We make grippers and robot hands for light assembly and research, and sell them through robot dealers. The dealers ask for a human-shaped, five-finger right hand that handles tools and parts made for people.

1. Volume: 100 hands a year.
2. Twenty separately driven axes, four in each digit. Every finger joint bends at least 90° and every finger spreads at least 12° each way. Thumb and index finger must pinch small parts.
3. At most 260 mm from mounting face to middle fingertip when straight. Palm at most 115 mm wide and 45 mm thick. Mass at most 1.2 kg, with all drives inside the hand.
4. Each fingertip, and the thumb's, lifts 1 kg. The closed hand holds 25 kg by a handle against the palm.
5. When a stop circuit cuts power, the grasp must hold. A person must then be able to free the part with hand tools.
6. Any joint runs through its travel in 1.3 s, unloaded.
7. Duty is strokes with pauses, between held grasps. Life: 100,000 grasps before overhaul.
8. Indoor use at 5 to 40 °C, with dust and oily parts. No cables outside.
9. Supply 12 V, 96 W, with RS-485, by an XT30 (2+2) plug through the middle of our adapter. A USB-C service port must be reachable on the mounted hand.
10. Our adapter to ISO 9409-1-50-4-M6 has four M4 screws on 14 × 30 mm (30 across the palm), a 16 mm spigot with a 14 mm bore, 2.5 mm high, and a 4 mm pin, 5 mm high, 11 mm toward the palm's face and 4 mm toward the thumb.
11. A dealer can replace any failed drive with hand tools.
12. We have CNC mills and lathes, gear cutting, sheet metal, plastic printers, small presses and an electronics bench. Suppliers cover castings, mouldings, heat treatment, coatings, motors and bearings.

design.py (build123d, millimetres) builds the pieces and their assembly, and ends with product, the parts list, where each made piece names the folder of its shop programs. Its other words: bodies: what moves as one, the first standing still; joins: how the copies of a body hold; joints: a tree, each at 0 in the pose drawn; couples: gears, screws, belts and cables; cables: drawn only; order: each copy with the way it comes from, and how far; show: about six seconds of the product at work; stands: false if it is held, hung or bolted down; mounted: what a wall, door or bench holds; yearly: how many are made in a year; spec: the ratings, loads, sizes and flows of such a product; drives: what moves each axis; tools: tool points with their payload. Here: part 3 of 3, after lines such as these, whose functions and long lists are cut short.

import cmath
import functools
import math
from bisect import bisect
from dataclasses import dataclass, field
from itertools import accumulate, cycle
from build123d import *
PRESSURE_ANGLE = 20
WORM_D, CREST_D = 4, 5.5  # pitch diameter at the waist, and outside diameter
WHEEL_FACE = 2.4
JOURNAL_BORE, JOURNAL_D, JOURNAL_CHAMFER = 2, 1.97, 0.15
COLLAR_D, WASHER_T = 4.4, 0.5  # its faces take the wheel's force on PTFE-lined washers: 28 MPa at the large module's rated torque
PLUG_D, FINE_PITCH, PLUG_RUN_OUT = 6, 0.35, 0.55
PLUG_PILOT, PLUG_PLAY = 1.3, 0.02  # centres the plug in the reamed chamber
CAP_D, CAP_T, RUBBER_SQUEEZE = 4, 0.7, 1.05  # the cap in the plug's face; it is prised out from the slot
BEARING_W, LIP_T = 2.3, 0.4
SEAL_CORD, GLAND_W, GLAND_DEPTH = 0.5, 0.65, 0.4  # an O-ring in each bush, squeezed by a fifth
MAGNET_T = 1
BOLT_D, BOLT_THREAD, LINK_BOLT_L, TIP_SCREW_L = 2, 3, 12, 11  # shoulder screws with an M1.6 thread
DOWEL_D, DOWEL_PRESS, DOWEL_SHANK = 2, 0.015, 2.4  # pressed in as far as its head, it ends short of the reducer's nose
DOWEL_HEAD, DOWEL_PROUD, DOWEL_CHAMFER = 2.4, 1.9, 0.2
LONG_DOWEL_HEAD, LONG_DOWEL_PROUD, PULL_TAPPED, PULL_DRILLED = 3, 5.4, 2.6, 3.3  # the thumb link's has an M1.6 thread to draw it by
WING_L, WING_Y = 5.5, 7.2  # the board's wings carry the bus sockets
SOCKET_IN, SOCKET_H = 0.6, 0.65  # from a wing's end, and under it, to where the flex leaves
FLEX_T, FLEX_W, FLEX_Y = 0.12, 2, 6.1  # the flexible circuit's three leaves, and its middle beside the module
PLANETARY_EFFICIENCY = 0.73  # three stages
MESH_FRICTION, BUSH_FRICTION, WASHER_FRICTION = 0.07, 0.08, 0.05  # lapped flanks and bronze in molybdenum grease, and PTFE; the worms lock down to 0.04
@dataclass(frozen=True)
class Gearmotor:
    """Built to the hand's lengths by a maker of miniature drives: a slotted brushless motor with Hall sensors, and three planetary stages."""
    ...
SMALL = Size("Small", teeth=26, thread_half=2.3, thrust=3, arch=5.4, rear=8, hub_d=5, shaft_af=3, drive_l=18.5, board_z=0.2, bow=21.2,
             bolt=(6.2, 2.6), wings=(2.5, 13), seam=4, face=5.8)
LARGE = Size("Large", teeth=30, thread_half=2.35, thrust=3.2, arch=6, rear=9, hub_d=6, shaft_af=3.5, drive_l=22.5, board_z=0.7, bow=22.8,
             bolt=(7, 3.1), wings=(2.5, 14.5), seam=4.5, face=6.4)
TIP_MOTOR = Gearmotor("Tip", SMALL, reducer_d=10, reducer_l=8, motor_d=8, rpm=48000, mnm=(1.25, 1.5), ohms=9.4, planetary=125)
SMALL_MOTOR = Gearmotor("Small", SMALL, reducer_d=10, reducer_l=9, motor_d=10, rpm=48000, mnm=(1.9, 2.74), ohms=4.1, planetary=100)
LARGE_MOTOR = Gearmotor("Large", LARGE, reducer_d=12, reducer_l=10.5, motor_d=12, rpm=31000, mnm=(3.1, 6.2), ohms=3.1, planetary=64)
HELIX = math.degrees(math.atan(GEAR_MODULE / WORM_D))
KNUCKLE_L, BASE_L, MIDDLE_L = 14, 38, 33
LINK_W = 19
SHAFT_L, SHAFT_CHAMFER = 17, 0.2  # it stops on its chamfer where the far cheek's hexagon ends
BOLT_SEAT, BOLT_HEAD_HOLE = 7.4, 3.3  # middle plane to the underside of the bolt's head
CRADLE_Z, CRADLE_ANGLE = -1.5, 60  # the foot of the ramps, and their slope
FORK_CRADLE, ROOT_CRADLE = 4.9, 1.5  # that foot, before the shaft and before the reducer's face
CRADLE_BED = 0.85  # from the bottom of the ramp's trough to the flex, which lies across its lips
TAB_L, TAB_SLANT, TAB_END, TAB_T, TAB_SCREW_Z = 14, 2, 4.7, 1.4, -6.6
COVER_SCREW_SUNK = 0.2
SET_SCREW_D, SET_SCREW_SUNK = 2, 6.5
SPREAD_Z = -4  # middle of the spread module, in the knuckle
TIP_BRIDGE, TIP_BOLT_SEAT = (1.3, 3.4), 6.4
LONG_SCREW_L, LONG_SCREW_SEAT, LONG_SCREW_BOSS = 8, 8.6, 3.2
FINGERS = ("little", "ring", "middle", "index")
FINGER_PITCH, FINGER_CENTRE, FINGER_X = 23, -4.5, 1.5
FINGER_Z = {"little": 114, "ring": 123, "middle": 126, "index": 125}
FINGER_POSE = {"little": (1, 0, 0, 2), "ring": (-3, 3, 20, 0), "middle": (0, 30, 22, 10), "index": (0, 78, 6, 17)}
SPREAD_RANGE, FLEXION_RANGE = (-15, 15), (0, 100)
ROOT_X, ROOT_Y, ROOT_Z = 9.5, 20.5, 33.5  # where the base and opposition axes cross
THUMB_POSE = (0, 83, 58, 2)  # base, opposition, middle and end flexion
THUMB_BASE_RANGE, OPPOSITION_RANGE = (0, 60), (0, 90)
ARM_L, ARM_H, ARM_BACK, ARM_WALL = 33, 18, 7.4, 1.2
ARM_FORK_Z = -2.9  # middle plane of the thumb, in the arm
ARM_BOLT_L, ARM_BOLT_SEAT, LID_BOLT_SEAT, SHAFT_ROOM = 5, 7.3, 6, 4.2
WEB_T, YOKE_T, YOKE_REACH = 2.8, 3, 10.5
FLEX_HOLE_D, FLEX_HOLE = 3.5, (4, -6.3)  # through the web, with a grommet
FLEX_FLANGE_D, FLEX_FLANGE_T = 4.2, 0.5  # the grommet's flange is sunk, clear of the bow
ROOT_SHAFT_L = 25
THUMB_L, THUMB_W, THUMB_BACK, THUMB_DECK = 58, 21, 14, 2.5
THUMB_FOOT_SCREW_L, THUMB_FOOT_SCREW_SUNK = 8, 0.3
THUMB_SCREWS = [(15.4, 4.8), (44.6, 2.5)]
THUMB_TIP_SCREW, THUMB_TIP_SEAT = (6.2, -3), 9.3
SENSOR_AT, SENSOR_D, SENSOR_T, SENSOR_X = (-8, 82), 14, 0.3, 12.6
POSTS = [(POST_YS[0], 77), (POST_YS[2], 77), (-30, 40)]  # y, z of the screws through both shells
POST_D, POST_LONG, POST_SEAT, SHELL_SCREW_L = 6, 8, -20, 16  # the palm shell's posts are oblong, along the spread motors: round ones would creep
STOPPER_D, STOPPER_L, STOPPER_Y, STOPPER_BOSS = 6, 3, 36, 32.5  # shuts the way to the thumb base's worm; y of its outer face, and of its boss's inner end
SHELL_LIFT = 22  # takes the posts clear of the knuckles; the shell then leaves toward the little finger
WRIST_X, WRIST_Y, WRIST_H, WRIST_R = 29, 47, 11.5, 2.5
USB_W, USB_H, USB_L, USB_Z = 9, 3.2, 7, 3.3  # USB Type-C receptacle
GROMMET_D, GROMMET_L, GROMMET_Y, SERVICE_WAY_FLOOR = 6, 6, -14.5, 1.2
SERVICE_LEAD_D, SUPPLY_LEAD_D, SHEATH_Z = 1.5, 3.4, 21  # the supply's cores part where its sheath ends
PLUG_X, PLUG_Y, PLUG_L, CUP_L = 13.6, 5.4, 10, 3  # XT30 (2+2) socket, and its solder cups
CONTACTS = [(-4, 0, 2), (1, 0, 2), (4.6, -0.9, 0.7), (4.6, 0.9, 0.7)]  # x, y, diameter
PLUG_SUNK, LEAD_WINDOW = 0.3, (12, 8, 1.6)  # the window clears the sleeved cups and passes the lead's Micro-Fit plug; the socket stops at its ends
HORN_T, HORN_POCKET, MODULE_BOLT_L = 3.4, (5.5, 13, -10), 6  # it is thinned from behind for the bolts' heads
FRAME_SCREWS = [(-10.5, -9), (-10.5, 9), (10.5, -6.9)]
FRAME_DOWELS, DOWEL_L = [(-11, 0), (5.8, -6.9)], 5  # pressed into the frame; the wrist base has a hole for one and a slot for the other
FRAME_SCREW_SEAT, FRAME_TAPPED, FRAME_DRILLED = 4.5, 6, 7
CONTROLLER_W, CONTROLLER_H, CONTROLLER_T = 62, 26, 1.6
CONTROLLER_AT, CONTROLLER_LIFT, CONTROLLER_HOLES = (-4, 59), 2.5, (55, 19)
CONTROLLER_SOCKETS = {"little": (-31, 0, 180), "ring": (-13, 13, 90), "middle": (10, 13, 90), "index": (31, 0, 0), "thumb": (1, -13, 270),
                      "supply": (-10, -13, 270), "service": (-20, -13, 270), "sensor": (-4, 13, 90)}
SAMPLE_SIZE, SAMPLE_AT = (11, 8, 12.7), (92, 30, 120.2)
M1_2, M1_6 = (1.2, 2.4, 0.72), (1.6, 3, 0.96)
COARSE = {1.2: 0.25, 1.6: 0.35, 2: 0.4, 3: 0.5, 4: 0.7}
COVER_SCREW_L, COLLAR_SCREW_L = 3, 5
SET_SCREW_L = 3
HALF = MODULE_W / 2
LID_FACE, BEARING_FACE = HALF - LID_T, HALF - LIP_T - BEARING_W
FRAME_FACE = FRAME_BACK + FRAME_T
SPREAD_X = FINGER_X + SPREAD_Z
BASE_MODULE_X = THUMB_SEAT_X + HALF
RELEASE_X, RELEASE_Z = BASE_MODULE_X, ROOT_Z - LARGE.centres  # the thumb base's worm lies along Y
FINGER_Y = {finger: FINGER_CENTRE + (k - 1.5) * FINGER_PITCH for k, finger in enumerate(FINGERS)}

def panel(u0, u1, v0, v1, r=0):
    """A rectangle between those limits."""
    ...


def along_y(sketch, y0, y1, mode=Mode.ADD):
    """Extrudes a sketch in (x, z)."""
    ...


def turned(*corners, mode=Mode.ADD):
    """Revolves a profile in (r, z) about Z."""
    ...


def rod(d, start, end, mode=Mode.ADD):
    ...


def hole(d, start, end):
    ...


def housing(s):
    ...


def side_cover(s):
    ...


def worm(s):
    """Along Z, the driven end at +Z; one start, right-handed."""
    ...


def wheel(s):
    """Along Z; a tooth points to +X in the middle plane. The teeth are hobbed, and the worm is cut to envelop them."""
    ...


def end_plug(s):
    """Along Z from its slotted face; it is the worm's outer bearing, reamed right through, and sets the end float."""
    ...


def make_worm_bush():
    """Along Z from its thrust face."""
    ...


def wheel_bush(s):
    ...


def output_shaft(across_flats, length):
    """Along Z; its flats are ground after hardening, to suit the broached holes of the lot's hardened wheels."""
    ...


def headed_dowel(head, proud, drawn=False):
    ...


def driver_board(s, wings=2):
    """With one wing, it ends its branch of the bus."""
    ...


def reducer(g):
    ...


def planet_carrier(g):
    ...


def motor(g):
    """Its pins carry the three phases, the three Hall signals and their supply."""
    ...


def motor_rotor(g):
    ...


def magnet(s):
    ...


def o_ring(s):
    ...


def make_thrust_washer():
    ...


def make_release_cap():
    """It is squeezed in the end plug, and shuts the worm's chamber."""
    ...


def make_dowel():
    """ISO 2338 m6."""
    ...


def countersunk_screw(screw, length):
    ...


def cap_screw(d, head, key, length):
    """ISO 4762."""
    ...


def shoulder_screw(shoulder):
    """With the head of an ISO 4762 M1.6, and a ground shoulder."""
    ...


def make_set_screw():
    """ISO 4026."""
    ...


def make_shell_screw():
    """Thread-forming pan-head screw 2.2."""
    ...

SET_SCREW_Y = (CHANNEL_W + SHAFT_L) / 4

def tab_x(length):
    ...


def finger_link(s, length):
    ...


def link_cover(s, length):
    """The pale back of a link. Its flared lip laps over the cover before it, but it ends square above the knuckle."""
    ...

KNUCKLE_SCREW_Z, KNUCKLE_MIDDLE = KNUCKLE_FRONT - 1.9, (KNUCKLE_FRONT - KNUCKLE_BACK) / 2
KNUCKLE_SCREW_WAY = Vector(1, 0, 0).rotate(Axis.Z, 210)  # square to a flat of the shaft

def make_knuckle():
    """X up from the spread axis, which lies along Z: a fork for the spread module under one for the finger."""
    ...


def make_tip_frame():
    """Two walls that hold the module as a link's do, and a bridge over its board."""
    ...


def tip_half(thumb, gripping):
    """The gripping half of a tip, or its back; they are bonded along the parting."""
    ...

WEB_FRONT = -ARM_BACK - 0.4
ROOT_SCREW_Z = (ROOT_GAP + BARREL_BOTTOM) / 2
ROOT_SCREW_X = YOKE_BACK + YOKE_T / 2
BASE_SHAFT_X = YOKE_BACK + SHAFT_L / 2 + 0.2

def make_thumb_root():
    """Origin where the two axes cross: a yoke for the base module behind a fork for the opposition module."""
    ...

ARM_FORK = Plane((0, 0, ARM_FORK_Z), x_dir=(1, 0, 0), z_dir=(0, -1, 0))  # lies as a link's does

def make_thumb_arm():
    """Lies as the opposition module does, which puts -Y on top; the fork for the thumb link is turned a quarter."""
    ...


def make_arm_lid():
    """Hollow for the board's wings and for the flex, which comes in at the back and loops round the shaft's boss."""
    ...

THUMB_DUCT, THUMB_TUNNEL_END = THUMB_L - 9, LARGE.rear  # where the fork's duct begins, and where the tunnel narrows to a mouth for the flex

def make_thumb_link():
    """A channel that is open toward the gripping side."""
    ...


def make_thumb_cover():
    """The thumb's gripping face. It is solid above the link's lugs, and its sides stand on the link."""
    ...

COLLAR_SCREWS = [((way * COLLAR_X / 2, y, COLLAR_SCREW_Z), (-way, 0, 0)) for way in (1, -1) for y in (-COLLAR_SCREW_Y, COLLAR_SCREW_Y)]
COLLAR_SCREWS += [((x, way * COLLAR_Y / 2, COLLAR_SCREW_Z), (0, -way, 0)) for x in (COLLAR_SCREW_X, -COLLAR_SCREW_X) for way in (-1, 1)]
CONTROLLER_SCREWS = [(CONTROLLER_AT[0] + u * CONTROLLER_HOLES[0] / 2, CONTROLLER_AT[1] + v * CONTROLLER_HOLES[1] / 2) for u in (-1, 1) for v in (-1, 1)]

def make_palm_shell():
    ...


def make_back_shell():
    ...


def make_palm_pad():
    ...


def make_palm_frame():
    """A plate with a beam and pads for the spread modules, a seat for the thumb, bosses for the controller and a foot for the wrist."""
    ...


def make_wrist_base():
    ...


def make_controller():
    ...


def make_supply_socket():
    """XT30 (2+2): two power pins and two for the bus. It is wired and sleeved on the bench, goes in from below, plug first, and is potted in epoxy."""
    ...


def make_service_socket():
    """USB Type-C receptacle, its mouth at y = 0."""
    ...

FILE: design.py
def grommet(hole_d, length, bore, flange_r, flange_t):
    """It is squeezed in its hole, and grips the lead."""
    r = RUBBER_SQUEEZE * hole_d / 2
    with BuildPart() as part:
        turned((bore / 2, -length), (r - flange_t / 2, -length), (r, flange_t - length), (r, 0), (flange_r, 0), (flange_r, flange_t), (bore / 2, flange_t))
    return part.part


def make_flex_grommet():
    return grommet(FLEX_HOLE_D, WEB_T - FLEX_FLANGE_T, FLEX_W, FLEX_FLANGE_D / 2, FLEX_FLANGE_T)


def make_release_stopper():
    """Along Y, its outer face at y = 0; it is squeezed in the back shell, and drawn with a pick."""
    with BuildPart() as part:
        rod(RUBBER_SQUEEZE * STOPPER_D, (0, -STOPPER_L, 0), (0, 0, 0))
    return part.part


def make_palm_sensor():
    with BuildPart() as part:
        rod(SENSOR_D, (0, 0, 0), (SENSOR_T, 0, 0))
    return part.part


def make_sample():
    x, y, z = (v / 2 for v in SAMPLE_SIZE)
    with BuildPart() as part:
        along_y(panel(-x, x, -z, z, 2.5), -y, y)
        rod(6, (1.5, y, 2), (1.5, y + 7, 2))
        hole(2, (2, -y, 0), (2, 1 - y, 0))
    return part.part


# ---------------------------------------------------------------- the pieces that come in two sizes
def make_small_housing(): return housing(SMALL)
def make_large_housing(): return housing(LARGE)
def make_small_side_cover(): return side_cover(SMALL)
def make_large_side_cover(): return side_cover(LARGE)
def make_small_worm(): return worm(SMALL)
def make_large_worm(): return worm(LARGE)
def make_small_wheel(): return wheel(SMALL)
def make_large_wheel(): return wheel(LARGE)
def make_small_wheel_bush(): return wheel_bush(SMALL)
def make_large_wheel_bush(): return wheel_bush(LARGE)
def make_small_end_plug(): return end_plug(SMALL)
def make_large_end_plug(): return end_plug(LARGE)
def make_small_shaft(): return output_shaft(SMALL.shaft_af, SHAFT_L)
def make_large_shaft(): return output_shaft(LARGE.shaft_af, SHAFT_L)
def make_root_shaft(): return output_shaft(SMALL.shaft_af, ROOT_SHAFT_L)
def make_headed_dowel(): return headed_dowel(DOWEL_HEAD, DOWEL_PROUD)
def make_long_dowel(): return headed_dowel(LONG_DOWEL_HEAD, LONG_DOWEL_PROUD, drawn=True)
def make_small_driver_board(): return driver_board(SMALL)
def make_large_driver_board(): return driver_board(LARGE)
def make_end_driver_board(): return driver_board(SMALL, wings=1)
def make_base_link(): return finger_link(LARGE, BASE_L)
def make_middle_link(): return finger_link(SMALL, MIDDLE_L)
def make_base_cover(): return link_cover(LARGE, BASE_L)
def make_middle_cover(): return link_cover(SMALL, MIDDLE_L)
def make_fingertip(): return tip_half(thumb=False, gripping=True)
def make_fingertip_back(): return tip_half(thumb=False, gripping=False)
def make_thumb_pad(): return tip_half(thumb=True, gripping=True)
def make_thumb_tip(): return tip_half(thumb=True, gripping=False)


# ---------------------------------------------------------------- where everything lies
def frame(origin=(0, 0, 0), x=(1, 0, 0), z=(0, 0, 1)):
    return Location(Plane(origin, x_dir=x, z_dir=z))


def facing(at, way):
    """The place of a screw whose head looks that way."""
    return Location(Plane(at, z_dir=way))


def flexed(link, length, angle):
    return link * Pos(length, 0, 0) * Rot(0, -angle, 0)


def spot(place, x=0, y=0, z=0):
    return [round(v, 4) for v in (place * Pos(x, y, z)).position]


def way(place, x=0, y=0, z=0):
    return [round(v, 6) for v in (place * Pos(x, y, z)).position - place.position]


ON_Y = frame(z=(0, 1, 0))


# where the fitted bolt's head lies, by what holds the module
BOLT_SEATS = {"link": -BOLT_SEAT, "thumb link": -BOLT_SEAT, "tip": -TIP_BOLT_SEAT, "palm": HALF, "arm": LID_BOLT_SEAT}


@dataclass
class Drive:
    """One axis with its module."""

    name: str
    unit: Gearmotor
    place: Location  # of the housing
    on: str
    moves: str
    mount: str  # in the palm the housing stands still and the wheel moves; elsewhere it is the other way round
    angle: float
    travel: tuple
    set_screw: Location  # where it bears on the shaft's axis
    sense: int = 1  # which way the wheel turns in the housing
    square_at: float = 0  # the angle at which the hexagon stands square in the housing
    shaft_y: float = 0
    copies: dict = field(default_factory=dict)  # their names, by what each does

    size = property(lambda d: d.unit.size)
    in_palm = property(lambda d: d.mount == "palm")
    carrier = property(lambda d: d.on if d.in_palm else d.moves)
    fork = property(lambda d: d.moves if d.in_palm else d.on)
    turn = property(lambda d: d.sense * (d.angle - d.square_at))
    wheel = property(lambda d: d.place * Rot(0, d.turn, 0) * ON_Y)
    gearmotor = property(lambda d: d.on_worm(d.size.rear))
    bearings = property(lambda d: [d.place * facing((0, side * BEARING_FACE, 0), (0, side, 0)) for side in (-1, 1)])
    bolt_side = property(lambda d: 1 if BOLT_SEATS[d.mount] > 0 else -1)

    def on_worm(self, x, turning=False):
        angle = self.size.teeth * self.turn + 180 if turning else 0
        return self.place * frame((x, 0, -self.size.centres), x=(0, 0, 1), z=(1, 0, 0)) * Rot(0, 0, angle)

    def across(self, points, y, side):
        """Places of screws or pins that lie along Y."""
        return [self.place * facing((x, y, z), (0, side, 0)) for x, z in points]

    def parts(self):
        """By what each does: its piece, and the places of its copies."""
        s, mount, gearmotor = self.size, self.mount, [self.gearmotor]
        sized = {"housing": [self.place], "side cover": [self.place], "worm": [self.on_worm(0, turning=True)], "end plug": [self.on_worm(-s.arch)],
                 "wheel": [self.wheel], "magnet": [self.wheel * Pos(0, 0, (WHEEL_FACE + MAGNET_T) / 2)], "wheel bush": self.bearings,
                 "seal": [place * Pos(0, 0, BEARING_W - GLAND_W / 2) for place in self.bearings]}
        unit = {"planetary reducer": gearmotor, "planet carrier": [self.on_worm(s.rear, turning=True)], "motor": gearmotor, "motor rotor": gearmotor}
        shelled, last = mount in ("tip", "arm"), self.name.endswith(("end", "spread"))
        feet = {"palm": ("Module bolt", self.across(s.feet, -HALF - HORN_T, -1)), "arm": ("Arm bolt", self.across(s.feet, -ARM_BOLT_SEAT, -1)),
                "thumb link": ("Thumb link screw", self.across(s.feet[1:], THUMB_FOOT_SCREW_SUNK - THUMB_W / 2, -1))}
        return {**{role: (f"{s.name} {role}", places) for role, places in sized.items()}, **{role: (f"{self.unit.name} {role}", places) for role, places in unit.items()},
                "worm bush": ("Worm bush", [self.on_worm(s.thrust)]),
                "washers": ("Thrust washer", [self.on_worm(side * (s.thrust - WASHER_T / 2)) for side in (1, -1)]),
                "cap": ("Release cap", [self.on_worm(-s.arch)]),
                "driver board": (f"{'End' if last else s.name} driver board", [self.place * Pos(s.rear, 0, s.board_z)]),
                "shaft": (f"{'Root' if mount == 'arm' else s.name} shaft", [self.wheel * Pos(0, 0, self.shaft_y)]),
                "set screw": ("Set screw", [self.set_screw * Pos(0, 0, s.shaft_af / 2 + SET_SCREW_L)]),
                "lid screws": ("Cover screw", self.across(s.lid_screws[:len(s.lid_screws) - shelled], HALF, 1)),
                "long screw": ("Long cover screw", self.across([s.long_screw] * shelled, LONG_SCREW_SEAT, 1)),
                "bolt": ("Tip screw" if mount == "tip" or self.name == "thumb base" else "Link bolt", self.across([s.bolt], BOLT_SEATS[mount], self.bolt_side)),
                "dowel": ("Long dowel" if mount == "thumb link" else "Headed dowel", self.across([s.dowel], -HALF, -1)),
                "feet": feet.get(mount, ("Module bolt", []))}

    def copy(self, role):
        return self.copies[role][0]


def from_back(link, x):
    return link * facing((x, -SET_SCREW_Y, 0), (0, 0, -1))


LINKS, DRIVES = {"palm": Location()}, []

for finger in FINGERS:
    spread, base, middle, end = FINGER_POSE[finger]
    y, z = FINGER_Y[finger], FINGER_Z[finger] - KNUCKLE_L
    knuckle = LINKS[f"{finger} knuckle"] = Pos(FINGER_X, y, z) * Rot(spread, 0, 0) * frame(x=(0, 0, 1), z=(1, 0, 0))
    base_link = LINKS[f"{finger} base link"] = flexed(knuckle, KNUCKLE_L, base)
    middle_link = LINKS[f"{finger} middle link"] = flexed(base_link, BASE_L, middle)
    tip = LINKS[f"{finger} tip"] = flexed(middle_link, MIDDLE_L, end)
    DRIVES += [
        Drive(f"{finger} spread", SMALL_MOTOR, frame((SPREAD_X, y, z), x=(0, 0, -1), z=(0, -1, 0)), "palm", f"{finger} knuckle", "palm", spread, SPREAD_RANGE,
              knuckle * facing((0, 0, KNUCKLE_SCREW_Z), KNUCKLE_SCREW_WAY), shaft_y=KNUCKLE_MIDDLE - SPREAD_Z),
        Drive(f"{finger} base", LARGE_MOTOR, base_link, f"{finger} knuckle", f"{finger} base link", "link", base, FLEXION_RANGE, from_back(knuckle, KNUCKLE_L)),
        Drive(f"{finger} middle", SMALL_MOTOR, middle_link, f"{finger} base link", f"{finger} middle link", "link", middle, FLEXION_RANGE, from_back(base_link, BASE_L)),
        Drive(f"{finger} end", TIP_MOTOR, tip, f"{finger} middle link", f"{finger} tip", "tip", end, FLEXION_RANGE, from_back(middle_link, MIDDLE_L))]
base, opposition, middle, end = THUMB_POSE
root = LINKS["thumb root"] = Pos(ROOT_X, ROOT_Y, ROOT_Z) * Rot(base, 0, 0)
arm = LINKS["thumb arm"] = root * Rot(0, 0, 90 - opposition) * ON_Y
thumb_link = LINKS["thumb link"] = flexed(arm * Location(ARM_FORK), ARM_L, middle)
thumb_tip = LINKS["thumb tip"] = flexed(thumb_link, THUMB_L, end)
DRIVES += [
    Drive("thumb base", LARGE_MOTOR, frame((BASE_MODULE_X, ROOT_Y, ROOT_Z), x=(0, -1, 0)), "palm", "thumb root", "palm", base, THUMB_BASE_RANGE,
          root * facing((ROOT_SCREW_X, 0, 0), (0, 1, 0)), square_at=30, shaft_y=ROOT_X + BASE_SHAFT_X - BASE_MODULE_X),
    Drive("thumb opposition", SMALL_MOTOR, arm, "thumb root", "thumb arm", "arm", opposition, OPPOSITION_RANGE,
          root * facing((0, 0, -ROOT_SCREW_Z), (0, 1, 0)), sense=-1, square_at=90),
    Drive("thumb middle", LARGE_MOTOR, thumb_link, "thumb arm", "thumb link", "thumb link", middle, FLEXION_RANGE, from_back(arm * Location(ARM_FORK), ARM_L)),
    Drive("thumb end", TIP_MOTOR, thumb_tip, "thumb link", "thumb tip", "tip", end, FLEXION_RANGE, from_back(thumb_link, THUMB_L))]
DRIVE, PLACES = {d.name: d for d in DRIVES}, {}


def listed(piece, places):
    """Adds copies of a piece, and gives their names."""
    first = len(PLACES.setdefault(piece, [])) + 1
    PLACES[piece] += places
    return [f"{piece}-{first + k}" for k in range(len(places))]


for d in DRIVES:
    d.copies = {role: listed(*part) for role, part in d.parts().items()}
WRIST_DOWELS = listed("Dowel", [Pos(x, y, WRIST_H - DOWEL_L / 2) for x, y in FRAME_DOWELS])
COVERED = {f"{finger} {link} link": ([(tab_x(length), TAB_SCREW_Z)], LINK_W) for finger in FINGERS for link, length in (("base", BASE_L), ("middle", MIDDLE_L))}
COVERED["thumb link"] = THUMB_SCREWS, THUMB_W
COVER_SCREWS = {link: listed("Cover screw", [LINKS[link] * facing((x, side * (width / 2 - COVER_SCREW_SUNK), z), (0, side, 0)) for x, z in screws for side in (-1, 1)])
                for link, (screws, width) in COVERED.items()}
COVER_SCREWS["thumb tip"] = listed("Cover screw", DRIVE["thumb end"].across([THUMB_TIP_SCREW], -THUMB_TIP_SEAT, -1))
CONTROLLER = frame((FRAME_FACE + CONTROLLER_LIFT, *CONTROLLER_AT), x=(0, 1, 0), z=(1, 0, 0))


def fitted(piece, places):
    return [place * piece for place in places]


def links(kind):
    return [LINKS[f"{finger} {kind}"] for finger in FINGERS]


if __name__ == "__main__":
    assembly = Compound(children=[
        Location() * make_wrist_base(),  # Wrist base-1
        Location() * make_palm_frame(),  # Palm frame-1
        Location() * make_palm_shell(),  # Palm shell-1
        Location() * make_back_shell(),  # Back shell-1
        Location() * make_palm_pad(),  # Palm pad-1
        Pos(SENSOR_X, *SENSOR_AT) * make_palm_sensor(),  # Palm sensor-1
        CONTROLLER * make_controller(),  # Controller-1
        Pos(0, 0, PLUG_SUNK) * make_supply_socket(),  # Supply socket-1
        Pos(0, -WRIST_Y / 2, USB_Z) * make_service_socket(),  # Service socket-1
        Pos(0, GROMMET_Y, WRIST_H) * grommet(GROMMET_D, GROMMET_L, SERVICE_LEAD_D + 0.1, 4, 1),  # Grommet-1
        root * facing((WEB_FRONT - WEB_T + FLEX_FLANGE_T, *FLEX_HOLE), (-1, 0, 0)) * make_flex_grommet(),  # Flex grommet-1
        Pos(RELEASE_X, STOPPER_Y, RELEASE_Z) * make_release_stopper(),  # Release stopper-1
        *fitted(cap_screw(3, 5.5, 2.5, 12), [facing((x, y, FRAME_SCREW_SEAT), (0, 0, -1)) for x, y in FRAME_SCREWS]),  # Frame screw
        *fitted(cap_screw(2, 3.8, 1.5, 6), [facing((FRAME_FACE + CONTROLLER_LIFT + CONTROLLER_T, y, z), (1, 0, 0)) for y, z in CONTROLLER_SCREWS]),  # Controller screw
        *fitted(make_shell_screw(), [facing((POST_SEAT, y, z), (-1, 0, 0)) for y, z in POSTS]),  # Shell screw
        *fitted(countersunk_screw(M1_6, COLLAR_SCREW_L), [facing(at, -Vector(inward)) for at, inward in COLLAR_SCREWS]),  # Collar screw
        *fitted(make_knuckle(), links("knuckle")),  # Knuckle
        *fitted(make_base_link(), links("base link")),  # Base link
        *fitted(make_base_cover(), links("base link")),  # Base cover
        *fitted(make_middle_link(), links("middle link")),  # Middle link
        *fitted(make_middle_cover(), links("middle link")),  # Middle cover
        *fitted(make_tip_frame(), [*links("tip"), thumb_tip]),  # Tip frame
        *fitted(make_fingertip(), links("tip")),  # Fingertip
        *fitted(make_fingertip_back(), links("tip")),  # Fingertip back
        root * make_thumb_root(),  # Thumb root-1
        arm * make_thumb_arm(),  # Thumb arm-1
        arm * make_arm_lid(),  # Arm lid-1
        thumb_link * make_thumb_link(),  # Thumb link-1
        thumb_link * make_thumb_cover(),  # Thumb cover-1
        thumb_tip * make_thumb_tip(),  # Thumb tip-1
        thumb_tip * make_thumb_pad(),  # Thumb pad-1
        *fitted(make_small_housing(), PLACES["Small housing"]),  # Small housing
        *fitted(make_large_housing(), PLACES["Large housing"]),  # Large housing
        *fitted(make_small_side_cover(), PLACES["Small side cover"]),  # Small side cover
        *fitted(make_large_side_cover(), PLACES["Large side cover"]),  # Large side cover
        *fitted(countersunk_screw(M1_2, COVER_SCREW_L), PLACES["Cover screw"]),  # Cover screw
        *fitted(countersunk_screw(M1_2, LONG_SCREW_L), PLACES["Long cover screw"]),  # Long cover screw
        *fitted(make_small_worm(), PLACES["Small worm"]),  # Small worm
        *fitted(make_large_worm(), PLACES["Large worm"]),  # Large worm
        *fitted(make_worm_bush(), PLACES["Worm bush"]),  # Worm bush
        *fitted(make_thrust_washer(), PLACES["Thrust washer"]),  # Thrust washer
        *fitted(make_small_end_plug(), PLACES["Small end plug"]),  # Small end plug
        *fitted(make_large_end_plug(), PLACES["Large end plug"]),  # Large end plug
        *fitted(make_release_cap(), PLACES["Release cap"]),  # Release cap
        *fitted(make_small_wheel(), PLACES["Small wheel"]),  # Small wheel
        *fitted(make_large_wheel(), PLACES["Large wheel"]),  # Large wheel
        *fitted(magnet(SMALL), PLACES["Small magnet"]),  # Small magnet
        *fitted(magnet(LARGE), PLACES["Large magnet"]),  # Large magnet
        *fitted(make_small_wheel_bush(), PLACES["Small wheel bush"]),  # Small wheel bush
        *fitted(make_large_wheel_bush(), PLACES["Large wheel bush"]),  # Large wheel bush
        *fitted(o_ring(SMALL), PLACES["Small seal"]),  # Small seal
        *fitted(o_ring(LARGE), PLACES["Large seal"]),  # Large seal
        *fitted(reducer(TIP_MOTOR), PLACES["Tip planetary reducer"]),  # Tip planetary reducer
        *fitted(reducer(SMALL_MOTOR), PLACES["Small planetary reducer"]),  # Small planetary reducer
        *fitted(reducer(LARGE_MOTOR), PLACES["Large planetary reducer"]),  # Large planetary reducer
        *fitted(planet_carrier(TIP_MOTOR), PLACES["Tip planet carrier"]),  # Tip planet carrier
        *fitted(planet_carrier(SMALL_MOTOR), PLACES["Small planet carrier"]),  # Small planet carrier
        *fitted(planet_carrier(LARGE_MOTOR), PLACES["Large planet carrier"]),  # Large planet carrier
        *fitted(motor(TIP_MOTOR), PLACES["Tip motor"]),  # Tip motor
        *fitted(motor(SMALL_MOTOR), PLACES["Small motor"]),  # Small motor
        *fitted(motor(LARGE_MOTOR), PLACES["Large motor"]),  # Large motor
        *fitted(motor_rotor(TIP_MOTOR), PLACES["Tip motor rotor"]),  # Tip motor rotor
        *fitted(motor_rotor(SMALL_MOTOR), PLACES["Small motor rotor"]),  # Small motor rotor
        *fitted(motor_rotor(LARGE_MOTOR), PLACES["Large motor rotor"]),  # Large motor rotor
        *fitted(make_end_driver_board(), PLACES["End driver board"]),  # End driver board
        *fitted(make_small_driver_board(), PLACES["Small driver board"]),  # Small driver board
        *fitted(make_large_driver_board(), PLACES["Large driver board"]),  # Large driver board
        *fitted(shoulder_screw(LINK_BOLT_L), PLACES["Link bolt"]),  # Link bolt
        *fitted(shoulder_screw(TIP_SCREW_L), PLACES["Tip screw"]),  # Tip screw
        *fitted(cap_screw(1.6, 3, 1.5, MODULE_BOLT_L), PLACES["Module bolt"]),  # Module bolt
        *fitted(cap_screw(1.6, 3, 1.5, ARM_BOLT_L), PLACES["Arm bolt"]),  # Arm bolt
        *fitted(countersunk_screw(M1_6, THUMB_FOOT_SCREW_L), PLACES["Thumb link screw"]),  # Thumb link screw
        *fitted(make_dowel(), PLACES["Dowel"]),  # Dowel
        *fitted(make_headed_dowel(), PLACES["Headed dowel"]),  # Headed dowel
        *fitted(make_long_dowel(), PLACES["Long dowel"]),  # Long dowel
        *fitted(make_small_shaft(), PLACES["Small shaft"]),  # Small shaft
        *fitted(make_large_shaft(), PLACES["Large shaft"]),  # Large shaft
        *fitted(make_root_shaft(), PLACES["Root shaft"]),  # Root shaft
        *fitted(make_set_screw(), PLACES["Set screw"]),  # Set screw
        Pos(*SAMPLE_AT) * make_sample(),  # Sample-1
    ])


# ---------------------------------------------------------------- product
BLACK, PALE, BLACK_ALLOY = "#26262a", "#d6d6e2", "#26262a anodised aluminium"
ALLOY, GEAR_STEEL, WORM_STEEL = "aluminium 7075-T6", "alloy steel 42CrMo4", "case-hardening steel 16MnCr5"


def made(name, material, finish, **more):
    return {name: {"folder": name.lower().replace(" ", "_"), "material": material, "finish": finish, **more}}


def thread(male, d, pitch, start, end):
    return {"male": male, "d": d, "pitch": pitch, "from": list(start), "to": list(end)}


def module_pieces(s):
    n, z = s.name, -s.centres
    return {
        **made(f"{n} housing", "stainless steel 303", "stainless steel", threads=[thread(False, PLUG_D, FINE_PITCH, (-s.arch, 0, z), (s.plug_tapped - s.arch, 0, z))]),
        **made(f"{n} side cover", "stainless steel 303", "stainless steel"),
        **made(f"{n} worm", WORM_STEEL, "steel"),
        **made(f"{n} wheel", GEAR_STEEL, "steel"),
        **made(f"{n} end plug", "phosphor bronze", "bronze", threads=[thread(True, PLUG_D, FINE_PITCH, (0, 0, 0), (0, 0, s.plug_l - PLUG_PILOT))]),
        **made(f"{n} wheel bush", "phosphor bronze", "bronze"),
        **made(f"{n} shaft", GEAR_STEEL, "blackened steel"),
        **made(f"{n} driver board", "FR4", "green"),
        f"{n} magnet": {"bought": f"neodymium ring magnet {s.magnet_d:g}x{s.step_d:g}x{MAGNET_T}, magnetised across", "finish": "nickel", "grams": 0.16},
        f"{n} seal": {"bought": f"ORING {s.hub_d}x{SEAL_CORD}"}}


def gearmotor_pieces(g):
    name = f"brushless motor with Hall sensors {g.motor_d} mm 12 V {g.ohms} ohm {g.mnm[0]} mNm {g.rpm} rpm with planetary reducer {g.reducer_d} mm {g.planetary}:1"
    parts = (("planetary reducer", 1.6, g.reducer_d), ("planet carrier", 1.1, g.reducer_d), ("motor", 2.4, g.motor_d), ("motor rotor", 0.8, g.motor_d))
    return {f"{g.name} {part}": {"bought": name, "finish": "steel", "grams": round(grams * (d / 8) ** 2 * g.size.drive_l / 18, 1)} for part, grams, d in parts}


def fitted_bolt(shoulder):
    return {"bought": f"alloy steel socket shoulder screw {BOLT_D}x{shoulder} M{M1_6[0]}, class 12.9", "finish": "blackened steel",
            "threads": [thread(True, M1_6[0], COARSE[M1_6[0]], (0, 0, -shoulder), (0, 0, -shoulder - BOLT_THREAD))]}


def small_screw(name, screw, length, finish):
    return {"bought": f"{name} countersunk screw M{screw[0]}x{length}", "finish": finish, "threads": [thread(True, screw[0], COARSE[screw[0]], (0, 0, -screw[2]), (0, 0, -length))]}


PIECES = {
    **made("Wrist base", ALLOY, BLACK_ALLOY), **made("Palm frame", ALLOY, "aluminium"),
    **made("Palm shell", "PA12", f"{BLACK} plastic"), **made("Back shell", "PA12", f"{BLACK} plastic"),
    **made("Palm pad", "rubber NBR", f"{PALE} rubber"), **made("Controller", "FR4", "green"),
    **made("Knuckle", ALLOY, BLACK_ALLOY), **made("Base link", ALLOY, BLACK_ALLOY), **made("Middle link", ALLOY, BLACK_ALLOY),
    **made("Base cover", "PA12", f"{PALE} plastic"), **made("Middle cover", "PA12", f"{PALE} plastic"),
    **made("Tip frame", ALLOY, BLACK_ALLOY), **made("Fingertip", "PA12", f"{BLACK} plastic"), **made("Fingertip back", "PA12", f"{PALE} plastic"),
    **made("Thumb root", ALLOY, "aluminium"), **made("Thumb arm", ALLOY, "aluminium"), **made("Arm lid", ALLOY, "aluminium"),
    **made("Thumb link", ALLOY, BLACK_ALLOY), **made("Thumb cover", "PA12", f"{PALE} plastic"),
    **made("Thumb tip", "PA12", f"{BLACK} plastic"), **made("Thumb pad", "PA12", f"{PALE} plastic"),
    **made("Worm bush", "phosphor bronze", "bronze"), **made("Root shaft", GEAR_STEEL, "blackened steel"), **made("End driver board", "FR4", "green"),
    **made("Headed dowel", GEAR_STEEL, "blackened steel"),
    **made("Long dowel", GEAR_STEEL, "blackened steel", threads=[thread(False, M1_6[0], COARSE[M1_6[0]], (0, 0, LONG_DOWEL_PROUD), (0, 0, LONG_DOWEL_PROUD - PULL_TAPPED))]),
    **module_pieces(SMALL), **module_pieces(LARGE), **gearmotor_pieces(TIP_MOTOR), **gearmotor_pieces(SMALL_MOTOR), **gearmotor_pieces(LARGE_MOTOR),
    "Palm sensor": {"bought": f"force-sensing resistor {SENSOR_D} mm with lead and plug", "finish": "black plastic", "grams": 0.2},
    "Supply socket": {"bought": "XT30 (2+2) socket 15 A", "finish": "black plastic", "grams": 1.5},
    "Service socket": {"bought": "USB Type-C socket with lead", "finish": "black plastic", "grams": 0.7},
    "Grommet": {"bought": f"rubber grommet for a {GROMMET_D} mm hole", "material": "rubber", "finish": "black rubber", "grams": 0.1},
    "Flex grommet": {"bought": f"split rubber grommet for a {FLEX_HOLE_D} mm hole", "material": "rubber", "finish": "black rubber", "grams": 0.03},
    "Thrust washer": {"bought": f"PTFE-lined steel thrust washer {JOURNAL_BORE}x{COLLAR_D}x{WASHER_T}", "finish": "steel", "grams": 0.04},
    "Release cap": {"bought": f"rubber blanking cap for a {CAP_D} mm hole", "material": "rubber NBR", "finish": "#a0a0a0 rubber", "grams": 0.01},
    "Release stopper": {"bought": f"rubber stopper for a {STOPPER_D} mm hole", "material": "rubber NBR", "finish": "black rubber", "grams": 0.1},
    "Dowel": {"bought": f"ISO2338 {DOWEL_D}x{DOWEL_L}"},
    # Socket screws are of class 12.9. All metal threads take thread locker; the end plugs take a sealant that stays soft.
    "Frame screw": {"bought": "ISO4762 M3x12"}, "Controller screw": {"bought": "ISO4762 M2x6"},
    "Shell screw": {"bought": f"TAPPING 2.2x{SHELL_SCREW_L}", "finish": "blackened steel"},
    "Link bolt": fitted_bolt(LINK_BOLT_L), "Tip screw": fitted_bolt(TIP_SCREW_L),
    "Module bolt": {"bought": f"ISO4762 M1.6x{MODULE_BOLT_L}"}, "Arm bolt": {"bought": f"ISO4762 M1.6x{ARM_BOLT_L}"},
    "Set screw": {"bought": f"ISO4026 M{SET_SCREW_D}x{SET_SCREW_L}", "finish": "blackened steel"},
    "Collar screw": small_screw("ISO 7046", M1_6, COLLAR_SCREW_L, "blackened steel"),
    "Thumb link screw": small_screw("ISO 7046", M1_6, THUMB_FOOT_SCREW_L, "blackened steel"),
    "Cover screw": small_screw("JIS B 1111", M1_2, COVER_SCREW_L, "steel"),
    "Long cover screw": small_screw("JIS B 1111", M1_2, LONG_SCREW_L, "steel"),
    "Sample": {"bought": "small bright workpiece", "finish": "aluminium", "grams": 4, "prop": True}}


BODIES = {name: [] for name in LINKS}
JOINS = [["Palm pad-1", "Palm shell-1", "glue"], ["Palm sensor-1", "Palm shell-1", "glue"], ["Supply socket-1", "Wrist base-1", "glue"],
         ["Service socket-1", "Wrist base-1", "glue"], ["Grommet-1", "Wrist base-1", "press"], ["Release stopper-1", "Back shell-1", "press"], *[[pin, "Palm frame-1", "press"] for pin in WRIST_DOWELS],
         ["Flex grommet-1", "Thumb root-1", "press"], ["Thumb pad-1", "Thumb tip-1", "glue"], ["Thumb pad-1", "Tip frame-5", "glue"]]
for k, finger in enumerate(FINGERS, 1):
    BODIES[f"{finger} knuckle"] += [f"Knuckle-{k}"]
    BODIES[f"{finger} base link"] += [f"Base link-{k}", f"Base cover-{k}", *COVER_SCREWS[f"{finger} base link"]]
    BODIES[f"{finger} middle link"] += [f"Middle link-{k}", f"Middle cover-{k}", *COVER_SCREWS[f"{finger} middle link"]]
    BODIES[f"{finger} tip"] += [f"Tip frame-{k}", f"Fingertip-{k}", f"Fingertip back-{k}"]
    JOINS += [[f"Fingertip-{k}", f"Tip frame-{k}", "glue"], [f"Fingertip back-{k}", f"Fingertip-{k}", "glue"]]
BODIES["thumb root"] += ["Thumb root-1", "Flex grommet-1"]
BODIES["thumb arm"] += ["Thumb arm-1", "Arm lid-1"]
BODIES["thumb link"] += ["Thumb link-1", "Thumb cover-1", *COVER_SCREWS["thumb link"]]
BODIES["thumb tip"] += ["Tip frame-5", "Thumb tip-1", "Thumb pad-1", *COVER_SCREWS["thumb tip"]]
BODIES["sample"] = ["Sample-1"]


def room_for(d):
    """The digits that must stand aside before this axis can run through its range. The controller sets all limits."""
    digit, axis = d.name.split()
    if axis == "spread":
        aside = {f"{other} spread": SPREAD_RANGE[k < FINGERS.index(digit)] for k, other in enumerate(FINGERS) if other != digit}
    else:
        aside = {"index": {"thumb opposition": 20}, "middle": {"ring spread": 0}, "thumb": {"index base": 0}}.get(digit, {})
    return {"after": {name: angle - DRIVE[name].angle for name, angle in aside.items()}} if aside else {}


def efficiency(s):
    """From motor to shaft: the planetary stages, the mesh, the worm's thrust washer and journals, and the wheel's bushes."""
    lead, pressure = math.radians(HELIX), math.radians(PRESSURE_ANGLE)
    mesh = WORM_D / 2 * math.tan(lead + math.atan(MESH_FRICTION / math.cos(pressure)))
    rubbing = WASHER_FRICTION * (COLLAR_D + JOURNAL_D) / 4 + BUSH_FRICTION * JOURNAL_D / 2 * math.tan(pressure)
    return PLANETARY_EFFICIENCY * WORM_D / 2 * math.tan(lead) / (mesh + rubbing) * (1 - BUSH_FRICTION * s.hub_d / 2 / s.wheel_r)


JOINTS = [{"name": "sample", "type": "slide", "on": "palm", "moves": "sample", "at": list(SAMPLE_AT), "axis": [0, 1, 0], "range": [0, 60], "loose": True}]
COUPLES, RATINGS = [], []
for d in DRIVES:
    s, g, worm_name, rotor_name = d.size, d.unit, f"{d.name} worm", f"{d.name} rotor"
    moving = {"wheel": d.fork, "magnet": d.fork, "shaft": d.fork, "set screw": d.fork, "worm": worm_name, "planet carrier": worm_name, "motor rotor": rotor_name}
    for role, copies in d.copies.items():
        BODIES.setdefault(moving.get(role, d.carrier), []).extend(copies)
    JOINS += [[d.copy(a), d.copy(b), how] for a, b, how in (
        ("worm bush", "housing", "press"), ("dowel", "housing", "press"), ("planetary reducer", "housing", "glue"), ("magnet", "wheel", "glue"),
        ("cap", "end plug", "press"), ("driver board", "motor", "solder"), ("driver board", "housing", "glue"))]
    JOINS += [[bush, d.copy(seat), "glue"] for bush, seat in zip(d.copies["wheel bush"], ("housing", "side cover"))]
    shaft_line = {"type": "hinge", "on": d.carrier, "at": spot(d.place, z=-s.centres), "axis": way(d.place, x=1)}
    JOINTS += [{"name": d.name, "type": "hinge", "on": d.on, "moves": d.moves, "at": spot(d.place), "axis": way(d.place, y=d.sense if d.in_palm else -d.sense),
                "range": [limit - d.angle for limit in d.travel], **room_for(d)},
               {"name": worm_name, "moves": worm_name, **shaft_line},
               {"name": rotor_name, "moves": rotor_name, **shaft_line, "at": spot(d.gearmotor, z=(g.reducer_l + s.drive_l) / 2)}]
    COUPLES += [{"follows": worm_name, "drive": d.name, "ratio": d.sense * s.teeth, "between": [d.copy("worm"), d.copy("wheel")]},
                {"follows": rotor_name, "drive": worm_name, "ratio": g.planetary, "between": [d.copy("motor rotor"), d.copy("planet carrier")], "unit": True}]
    rated, peak = (math.floor(20 * torque / 1000 * g.ratio * efficiency(s)) / 20 for torque in g.mnm)
    RATINGS.append({"joint": d.name, "by": [d.copy("motor"), d.copy("motor rotor")], "rated": rated, "peak": peak, "speed": g.speed, "brake": False})


def put(copies, place=Location(), x=0, y=0, z=0, **more):
    """One step: it comes from that far away, in the frame of that place."""
    travel = math.hypot(x, y, z)
    return {"put": copies if isinstance(copies, list) else [copies], "from": way(place, x / travel, y / travel, z / travel), "travel": travel, **more}


def module_steps(d):
    s, at, copy = d.size, d.place, d.copy
    lead = round(2 * math.pi * s.wheel_r / math.tan(math.radians(HELIX)), 1)
    bushes = [{"group": f"{d.name} {side} bush", "steps": [{"put": [bush]}, put(seal, place, z=3)]}
              for side, bush, seal, place in zip(("near", "far"), d.copies["wheel bush"], d.copies["seal"], d.bearings)]
    key = [put(copy("dowel"), at, y=-5)] * (d.mount != "thumb link")
    inner, outer = d.copies["washers"]
    # Worm and wheel stay the pair that was lapped together; the inner washer is picked by its thickness, to centre the waist under the wheel.
    # The wheel bushes cure on a mandrel through both. The motor's pins are soldered from above, on the bench.
    # The chamber is greased and the cover's joint face sealed as it closes; the worm is turned through by its slot before the gearmotor goes on.
    return [*bushes, {"group": f"{d.name} wheel", "steps": [{"put": [copy("wheel")]}, put(copy("magnet"), at, y=6)]},
            {"group": f"{d.name} side cover", "steps": [{"put": [copy("side cover")]}, put(f"@{d.name} far bush", at, y=-4)]},
            {"group": f"{d.name} gearmotor", "steps": [{"put": [*map(copy, ("planetary reducer", "planet carrier", "motor", "motor rotor"))]}, put(copy("driver board"), at, z=3)]},
            {"group": f"{d.name} module", "steps": [
                {"put": [copy("housing")]}, put(copy("worm bush"), at, x=-13), *key, put(f"@{d.name} near bush", at, y=10),
                put(inner, at, x=-10), put(copy("worm"), at, x=-17), put(outer, at, x=-5),
                put(copy("end plug"), at, x=-4), put(f"@{d.name} wheel", at, y=11, lead=lead, at=spot(at)), put(f"@{d.name} side cover", at, y=4),
                put(d.copies["lid screws"], at, y=4), put(f"@{d.name} gearmotor", at, x=5), put(copy("cap"), at, x=-2)]}]


def pinned(d, side=-1):
    """The module's own drive turns its wheel square with the fork. The greased shaft is pushed in to its stop and its set screw tightened;
    with that eased, a punch through the far cheek pushes it out again."""
    return [put(d.copy("shaft"), d.place, y=side * 28), put(d.copy("set screw"), d.set_screw, z=14)]


def footed(d):
    """The screws in a module's side; they are drawn tight once the fitted bolt is in."""
    return [put(screw, d.place, y=-10) for screw in d.copies["feet"]]


def through_bolt(d):
    return put(d.copy("bolt"), d.place, y=d.bolt_side * 18)


def bolted(d):
    """The thumb link's dowel is pressed in through the link's wall, as far as its head, and is drawn by its thread."""
    late = [put(d.copy("dowel"), d.place, y=-10)] * (d.mount == "thumb link")
    return [*late, through_bolt(d), *footed(d)]


def long_screw(d):
    return put(d.copy("long screw"), d.place, y=10)


def link_steps(d, link, module_from):
    """The module is bolted into its link, the link is pinned into the fork before it. A large module has both its flexes plugged
    on the bench, before it goes in; a small one's are laid into their ducts from the back, and their plugs pressed on under the wings."""
    return [{"group": d.moves, "steps": [{"put": [link]}, put(f"@{d.name} module", d.place, z=module_from), *bolted(d)]}, put(f"@{d.moves}", d.place, x=14), *pinned(d)]


def covering(link, cover, z):
    at = LINKS[link]
    return [put(cover, at, z=z), *[put(screw, at, y=side * 5) for screw, side in zip(COVER_SCREWS[link], cycle((-1, 1)))]]


def collar_screws(side):
    return [put(f"Collar screw-{k}", x=-7 * inward[0], y=-7 * inward[1]) for k, (at, inward) in enumerate(COLLAR_SCREWS, 1) if side * at[0] > 0]


# modules, fingers and thumb are built on the bench, and then go onto the palm
ORDER = [step for d in DRIVES for step in module_steps(d)]
for k, finger in enumerate(FINGERS, 1):
    base, middle, end = (DRIVE[f"{finger} {axis}"] for axis in ("base", "middle", "end"))
    ORDER.append({"group": f"{finger} finger", "steps": [
        {"put": [f"Knuckle-{k}"]}, *link_steps(base, f"Base link-{k}", -16), *link_steps(middle, f"Middle link-{k}", -16), *link_steps(end, f"Tip frame-{k}", -16),
        *covering(base.moves, f"Base cover-{k}", -8), *covering(middle.moves, f"Middle cover-{k}", -8),
        put(f"Fingertip-{k}", end.place, z=14), put(f"Fingertip back-{k}", end.place, z=-10), long_screw(end)]})
opposition, middle, end = (DRIVE[f"thumb {axis}"] for axis in ("opposition", "middle", "end"))
# The thumb link, with both its flexes plugged, is pinned into the open arm. The opposition board's two plugs are then pressed on from the open side,
# and the lid, to which nothing is bonded, closes over them. The arm's tail is threaded through the root's web, and the split grommet follows it.
ORDER += [{"group": "thumb arm", "steps": [
              {"put": ["Thumb arm-1"]}, put("@thumb opposition module", arm, y=13), *footed(opposition), *link_steps(middle, "Thumb link-1", 22),
              put("Arm lid-1", arm, y=5), through_bolt(opposition), long_screw(opposition)]},
          {"group": "thumb", "steps": [
              {"put": ["Thumb root-1"]}, put("@thumb arm", x=24), *pinned(opposition), put("Flex grommet-1", root, x=-4), *link_steps(end, "Tip frame-5", -16),
              put("Thumb tip-1", thumb_tip, x=32), long_screw(end), put(COVER_SCREWS["thumb tip"], thumb_tip, y=-5), put("Thumb pad-1", thumb_tip, z=10),
              *covering("thumb link", "Thumb cover-1", 14)]},
          {"group": "palm frame", "steps": [{"put": ["Palm frame-1"]}, put(WRIST_DOWELS, z=-5)]},
          {"put": ["Wrist base-1"]}, put("Supply socket-1", z=-12), put("Service socket-1", y=-9), put("Grommet-1", z=8),
          put("@palm frame", z=10), put([f"Frame screw-{k}" for k in range(1, 4)], z=-18)]
for d in DRIVES:
    if d.in_palm:
        ORDER += [put(f"@{d.name} module", x=15), *bolted(d)]
ORDER += [put("Controller-1", x=15), put([f"Controller screw-{k}" for k in range(1, 5)], x=8)]
for finger in FINGERS:
    ORDER += [put(f"@{finger} finger", z=14), *pinned(DRIVE[f"{finger} spread"], 1)]
# both shells come off with all five digits in place
ORDER += [put("@thumb", y=35), *pinned(DRIVE["thumb base"]),
          {"group": "palm shell", "steps": [{"put": ["Palm shell-1"]}, put("Palm sensor-1", x=5), put("Palm pad-1", x=12)]},
          {"put": ["@palm shell"], "path": [[SHELL_LIFT, 0, 0], [0, -110, 0]]}, *collar_screws(1),
          put("Back shell-1", x=-22), *collar_screws(-1), put([f"Shell screw-{k}" for k in range(1, 4)], x=-18), put("Release stopper-1", y=7), put("Sample-1", y=25)]


def run(body_name, place, *points):
    """Points of a cable in the frame of that place; one with six numbers also gives the way."""
    return [[body_name, spot(place, *p[:3]), *([way(place, *p[3:])] if len(p) > 3 else [])] for p in points]


def socket(s, wing, beyond=0):
    """Where a flex leaves its plug under a wing: toward the housing from the first wing, away from it from the second."""
    return s.rear + s.wings[wing] + (WING_L - SOCKET_IN if wing != beyond else SOCKET_IN), FLEX_Y, s.board_z - SOCKET_H


def bow(start, heading, end, bearing, length, steps=20):
    """The shape that a springy strip of that length takes between two held ends: its points x + iz, each with its heading."""
    def angle(share):
        return heading + (bearing - heading) * share + lean * math.sin(math.pi * share) + belly * math.sin(2 * math.pi * share)

    shares, lean, belly = [(k + 0.5) / steps for k in range(steps)], 0, -0.3
    for _ in range(steps):
        pieces = [cmath.rect(length / steps, angle(share)) for share in shares]
        by_lean, by_belly = (1j * sum(piece * math.sin(n * math.pi * share) for piece, share in zip(pieces, shares)) for n in (1, 2))
        miss = end - start - sum(pieces)
        lean, belly = lean + (miss / by_belly).imag / (by_lean / by_belly).imag, belly + (miss / by_lean).imag / (by_belly / by_lean).imag
    return [(point, angle(k / steps)) for k, point in enumerate(accumulate(pieces, initial=start))]


# where a bow leaves the fork (x, z), its slope there and at the module, and its length, at the two joints that have no cradle
OWN_BOWS = {"thumb base": ((-FLEX_HOLE[0], FLEX_HOLE[1]), -60, 75, 24), "thumb opposition": ((WEB_FRONT + 0.2, 0), -75, CRADLE_ANGLE, 23.5)}


def loop(d):
    """From its bed on the fork the flex hangs free behind the shaft, in a bow that flattens as the joint closes.
    It is bedded again beside the module's cover, and goes on into the first socket."""
    s, swing = d.size, d.angle if d.in_palm else d.turn
    start, heading, bearing, length = OWN_BOWS.get(d.name, ((-FORK_CRADLE - CRADLE_BED, CRADLE_Z), -CRADLE_ANGLE, CRADLE_ANGLE, s.bow))
    end = complex(s.rear - ROOT_CRADLE + CRADLE_BED, CRADLE_Z)
    curve = bow(complex(*start) * cmath.rect(1, math.radians(-swing)), math.radians(heading - swing), end, math.radians(bearing), length)
    points = [(point.real, FLEX_Y, point.imag, math.cos(angle), 0, math.sin(angle)) for point, angle in curve[::4]]
    return [*run(d.fork, d.place, *points[:3]), *run(d.carrier, d.place, *points[3:], (end.real + 2, *socket(s, 0)[1:], 1, 0, 0), (*socket(s, 0), 1, 0, 0))]


def backward(points):
    return [[body_name, at, *([-v for v in heading] for heading in headings)] for body_name, at, *headings in reversed(points)]


def from_controller(name):
    u, v, angle = CONTROLLER_SOCKETS[name]
    return run("palm", CONTROLLER, (u, v, CONTROLLER_T + SOCKET_HEIGHT.get(name, SOCKET_H), math.cos(math.radians(angle)), math.sin(math.radians(angle)), 0))


def flat_cable(*runs):
    return {"d": FLEX_T, "finish": "black plastic", "through": [point for points in runs for point in points]}


def onward(d):
    return run(d.carrier, d.place, (*socket(d.size, 1), 1, 0, 0))


# Supply: 12 V, 8 A from the arm, by the XT30 socket and a lead of two 18 AWG cores and an RS-485 pair.
#   VIN -> electronic fuse, 7.2 A within 10% -> high-side switch -> VM, which the controller's watchdog cuts; the arm's stop circuit cuts VIN. The worms then hold the grasp.
#   VM, through an electronic fuse of 2.5 A for each digit, ground, transmit and receive go by a flexible circuit to each digit, and on from board to board.
#   From the currents that the drivers report, the controller holds a digit to 2 A and the hand to 6 A.
#   3.3 V, 50 mA is made on the controller and on each driver board.
#   The RS-485 pair and the service USB each pass a TVS array beside their socket on the controller.
# Each motor: eight pins soldered in its own board, whose three-phase driver (5 A peak) is commutated from the motor's three Hall sensors.
#   Rated and peak current: 0.55 and 0.65 A in a tip, 0.8 and 1.15 A in a small motor, 0.85 and 1.7 A in a large one. There are no brakes.
#   The board limits the current by the driver's sense amplifiers, which give 1 V/A, and 0.25 V/A on a large board.
#   A grasp without power is wound open by hand, 12 to 14 degrees to a turn of the worm. A finger's joint shows its cap from the back once it is bent
#   by about 60 degrees, the thumb's by 45; the thumb base's cap lies behind the stopper in the back shell.
#   A loaded stroke warms a motor by 4 K at most; the board counts the heat, reads its own temperature, and switches off once the worm holds.
# Each joint's angle: the ring magnet on the wheel, read by the Hall chip on the board's tongue, 2.2 from its rim. The palm sensor's lead goes to the controller's ADC.
# A flexible circuit has three leaves (VM, ground, the two signals), each 0.04 thick with 12 um of rolled copper in its middle, which lie loose in the bows.
#   A bow bends to a radius of 4 at the least, 100 leaf thicknesses, which strains the copper by 0.15%. Both its ends are bedded in silicone, which peels off.
SHEATH_END = (0.4, -1.2, SHEATH_Z)
SOCKET_HEIGHT = {"supply": 4, "service": 1.5, "sensor": 1.5}

CABLES = [
    {"d": SUPPLY_LEAD_D, "finish": "black rubber", "through": run("palm", Location(), (*SHEATH_END, 0, -0.3, 1), (1, -7, 28), (-1.5, -14.6, 36))
     + [[*from_controller("supply")[0][:2], [0, 0, 1]]]},
    *[{"d": 0.8 * d, "finish": "black rubber", "through": run("palm", Location(), (x, y, PLUG_SUNK + PLUG_L + CUP_L, 0, 0, 1), (*SHEATH_END, 0, -0.3, 1))} for x, y, d in CONTACTS],
    {"d": SERVICE_LEAD_D, "finish": "grey rubber", "through": run("palm", Location(), (0, USB_L - WRIST_Y / 2, USB_Z, 0, 1, 1), (0, GROMMET_Y, WRIST_H - 4), (0, GROMMET_Y, WRIST_H + 2), (-2, -20, 26), (-4.6, -24, 38))
     + [[*from_controller("service")[0][:2], [0, 0, 1]]]},
    # with a loop that lets the palm shell be lifted and the plug drawn
    flat_cable(from_controller("sensor"), run("palm", Location(), (-3.5, SENSOR_AT[0], 75), (-1.5, SENSOR_AT[0], 71), (0.5, SENSOR_AT[0], 55), (3, SENSOR_AT[0], 62),
                                              (5, SENSOR_AT[0], 72.5), (9, SENSOR_AT[0], 74.4), (SENSOR_X + 0.15, SENSOR_AT[0], SENSOR_AT[1] - SENSOR_D / 2)))]
for finger in FINGERS:
    spread, base, middle, end = (DRIVE[f"{finger} {axis}"] for axis in ("spread", "base", "middle", "end"))
    turn = [(-4.5, FINGER_Y[finger] + (-3 if finger == "little" else 1), CONTROLLER_AT[1] + 5)] * (finger in ("little", "index"))
    branch = run("palm", spread.place, (21, 2, 3.4, -1, 0, 0))
    # a spur feeds the spread module; the rest bows past its arch to the knuckle's skirt
    CABLES += [flat_cable(from_controller(finger), run("palm", Location(), *turn), run("palm", spread.place, (SMALL.rear + SMALL.drive_l, 1.5, 3.4)), branch,
                          run("palm", spread.place, (13, 2, 4), (4, 2, 7.4)), run(spread.moves, LINKS[spread.moves], (3.5, 7, -1.7), (6.8, FLEX_Y, -0.6, 1, 0, 0)), loop(base)),
               flat_cable(branch, run("palm", spread.place, (19.5, FLEX_Y, 2), (18, FLEX_Y, SMALL.board_z - SOCKET_H), (*socket(SMALL, 0, beyond=1), -1, 0, 0))),
               flat_cable(onward(base), loop(middle)), flat_cable(onward(middle), loop(end))]
base, opposition, middle, end = (DRIVE[f"thumb {axis}"] for axis in ("base", "opposition", "middle", "end"))
CABLES += [flat_cable(from_controller("thumb"), run("palm", base.place, (26, 4.5, 8), (31.5, FLEX_Y, 3), (*socket(LARGE, 1), -1, 0, 0))),
           flat_cable(backward(loop(base)), run("thumb root", root, (WEB_FRONT - WEB_T, *FLEX_HOLE, 1, 0, 0), (WEB_FRONT - 0.6, *FLEX_HOLE, 1, 0, 0),
                                                (WEB_FRONT + 0.15, FLEX_HOLE[0] - 1, -FLEX_Y, 0, -1, 0)), loop(opposition)),
           flat_cable(onward(opposition), run("thumb arm", arm, (26.9, FLEX_Y, 0.5, 0, 0, 1), (26, FLEX_Y, 2), (25, 5, ARM_FORK_Z + FLEX_Y), (24.6, 2, ARM_FORK_Z + FLEX_Y, 0, -1, 0),
                                              (25.8, 0.6, ARM_FORK_Z + FLEX_Y, 1, 0, 0)), loop(middle)),
           flat_cable(onward(middle), run("thumb link", thumb_link, (THUMB_DUCT, *socket(LARGE, 1)[1:], 1, 0, 0)), loop(end))]


def posture(spreads, flexion, thumb):
    """All twenty axes at those angles."""
    angles = [angle for spread, bends in zip(spreads, flexion) for angle in (spread, *bends)] + list(thumb)
    return {d.name: angle - d.angle for d, angle in zip(DRIVES, angles)}


def timed(*moves):
    """Each move takes as long as its slowest drive needs."""
    now, steps = dict.fromkeys(DRIVE, 0), []
    for move in moves:
        seconds = max((abs(angle - now[name]) / DRIVE[name].unit.speed for name, angle in move.items() if name in DRIVE), default=0.3)
        steps.append({"move": move, "seconds": math.ceil(10 * seconds) / 10})
        now.update(move)
    return steps


STRAIGHT, FIST, TOGETHER = [(0, 0, 0)] * 4, [(75, 85, 50)] * 4, (0, 0, 0, 0)
SHOW = timed({"sample": 60}, posture((14, 5, -4, -14), STRAIGHT, (10, 10, 25, 0)), posture(TOGETHER, FIST, (10, 25, 30, 30)), posture(TOGETHER, FIST, (35, 70, 25, 80)),
             posture(TOGETHER, FIST, (0, 45, 25, 10)), posture(TOGETHER, [(10, 10, 10)] * 4, (0, 83, 35, 2)), {"sample": 0}, dict.fromkeys(DRIVE, 0))
TIPS = [(f"Fingertip-{k}", f"{finger} tip") for k, finger in enumerate(FINGERS, 1)] + [("Thumb pad-1", "thumb tip")]
# a 25 kg grasp against the palm, and the peak torque on a finger's flexion axes
LOADS = [{"on": "Palm pad-1", "newtons": 245, "way": [-1, 0, 0]},
         *[{"joint": r["joint"], "newton_metres": r["peak"]} for r in RATINGS if r["joint"] in ("index base", "index middle", "index end")]]

product = {
    "name": "Five-finger robot hand with hourglass-worm joint modules",
    "yearly": 100,
    "pieces": PIECES, "bodies": BODIES, "joins": JOINS, "joints": JOINTS, "couples": COUPLES, "drives": RATINGS, "cables": CABLES, "order": ORDER, "show": SHOW,
    "tools": [{"on": copy, "at": spot(LINKS[link], 24, 0, 5), "payload_kg": 1} for copy, link in TIPS],
    "stands": False, "mounted": ["Wrist base-1"],
    "spec": {"grams": 1000, "size": [130, 101, 226], "loads": LOADS, "volts": 12, "watts": 96},
}
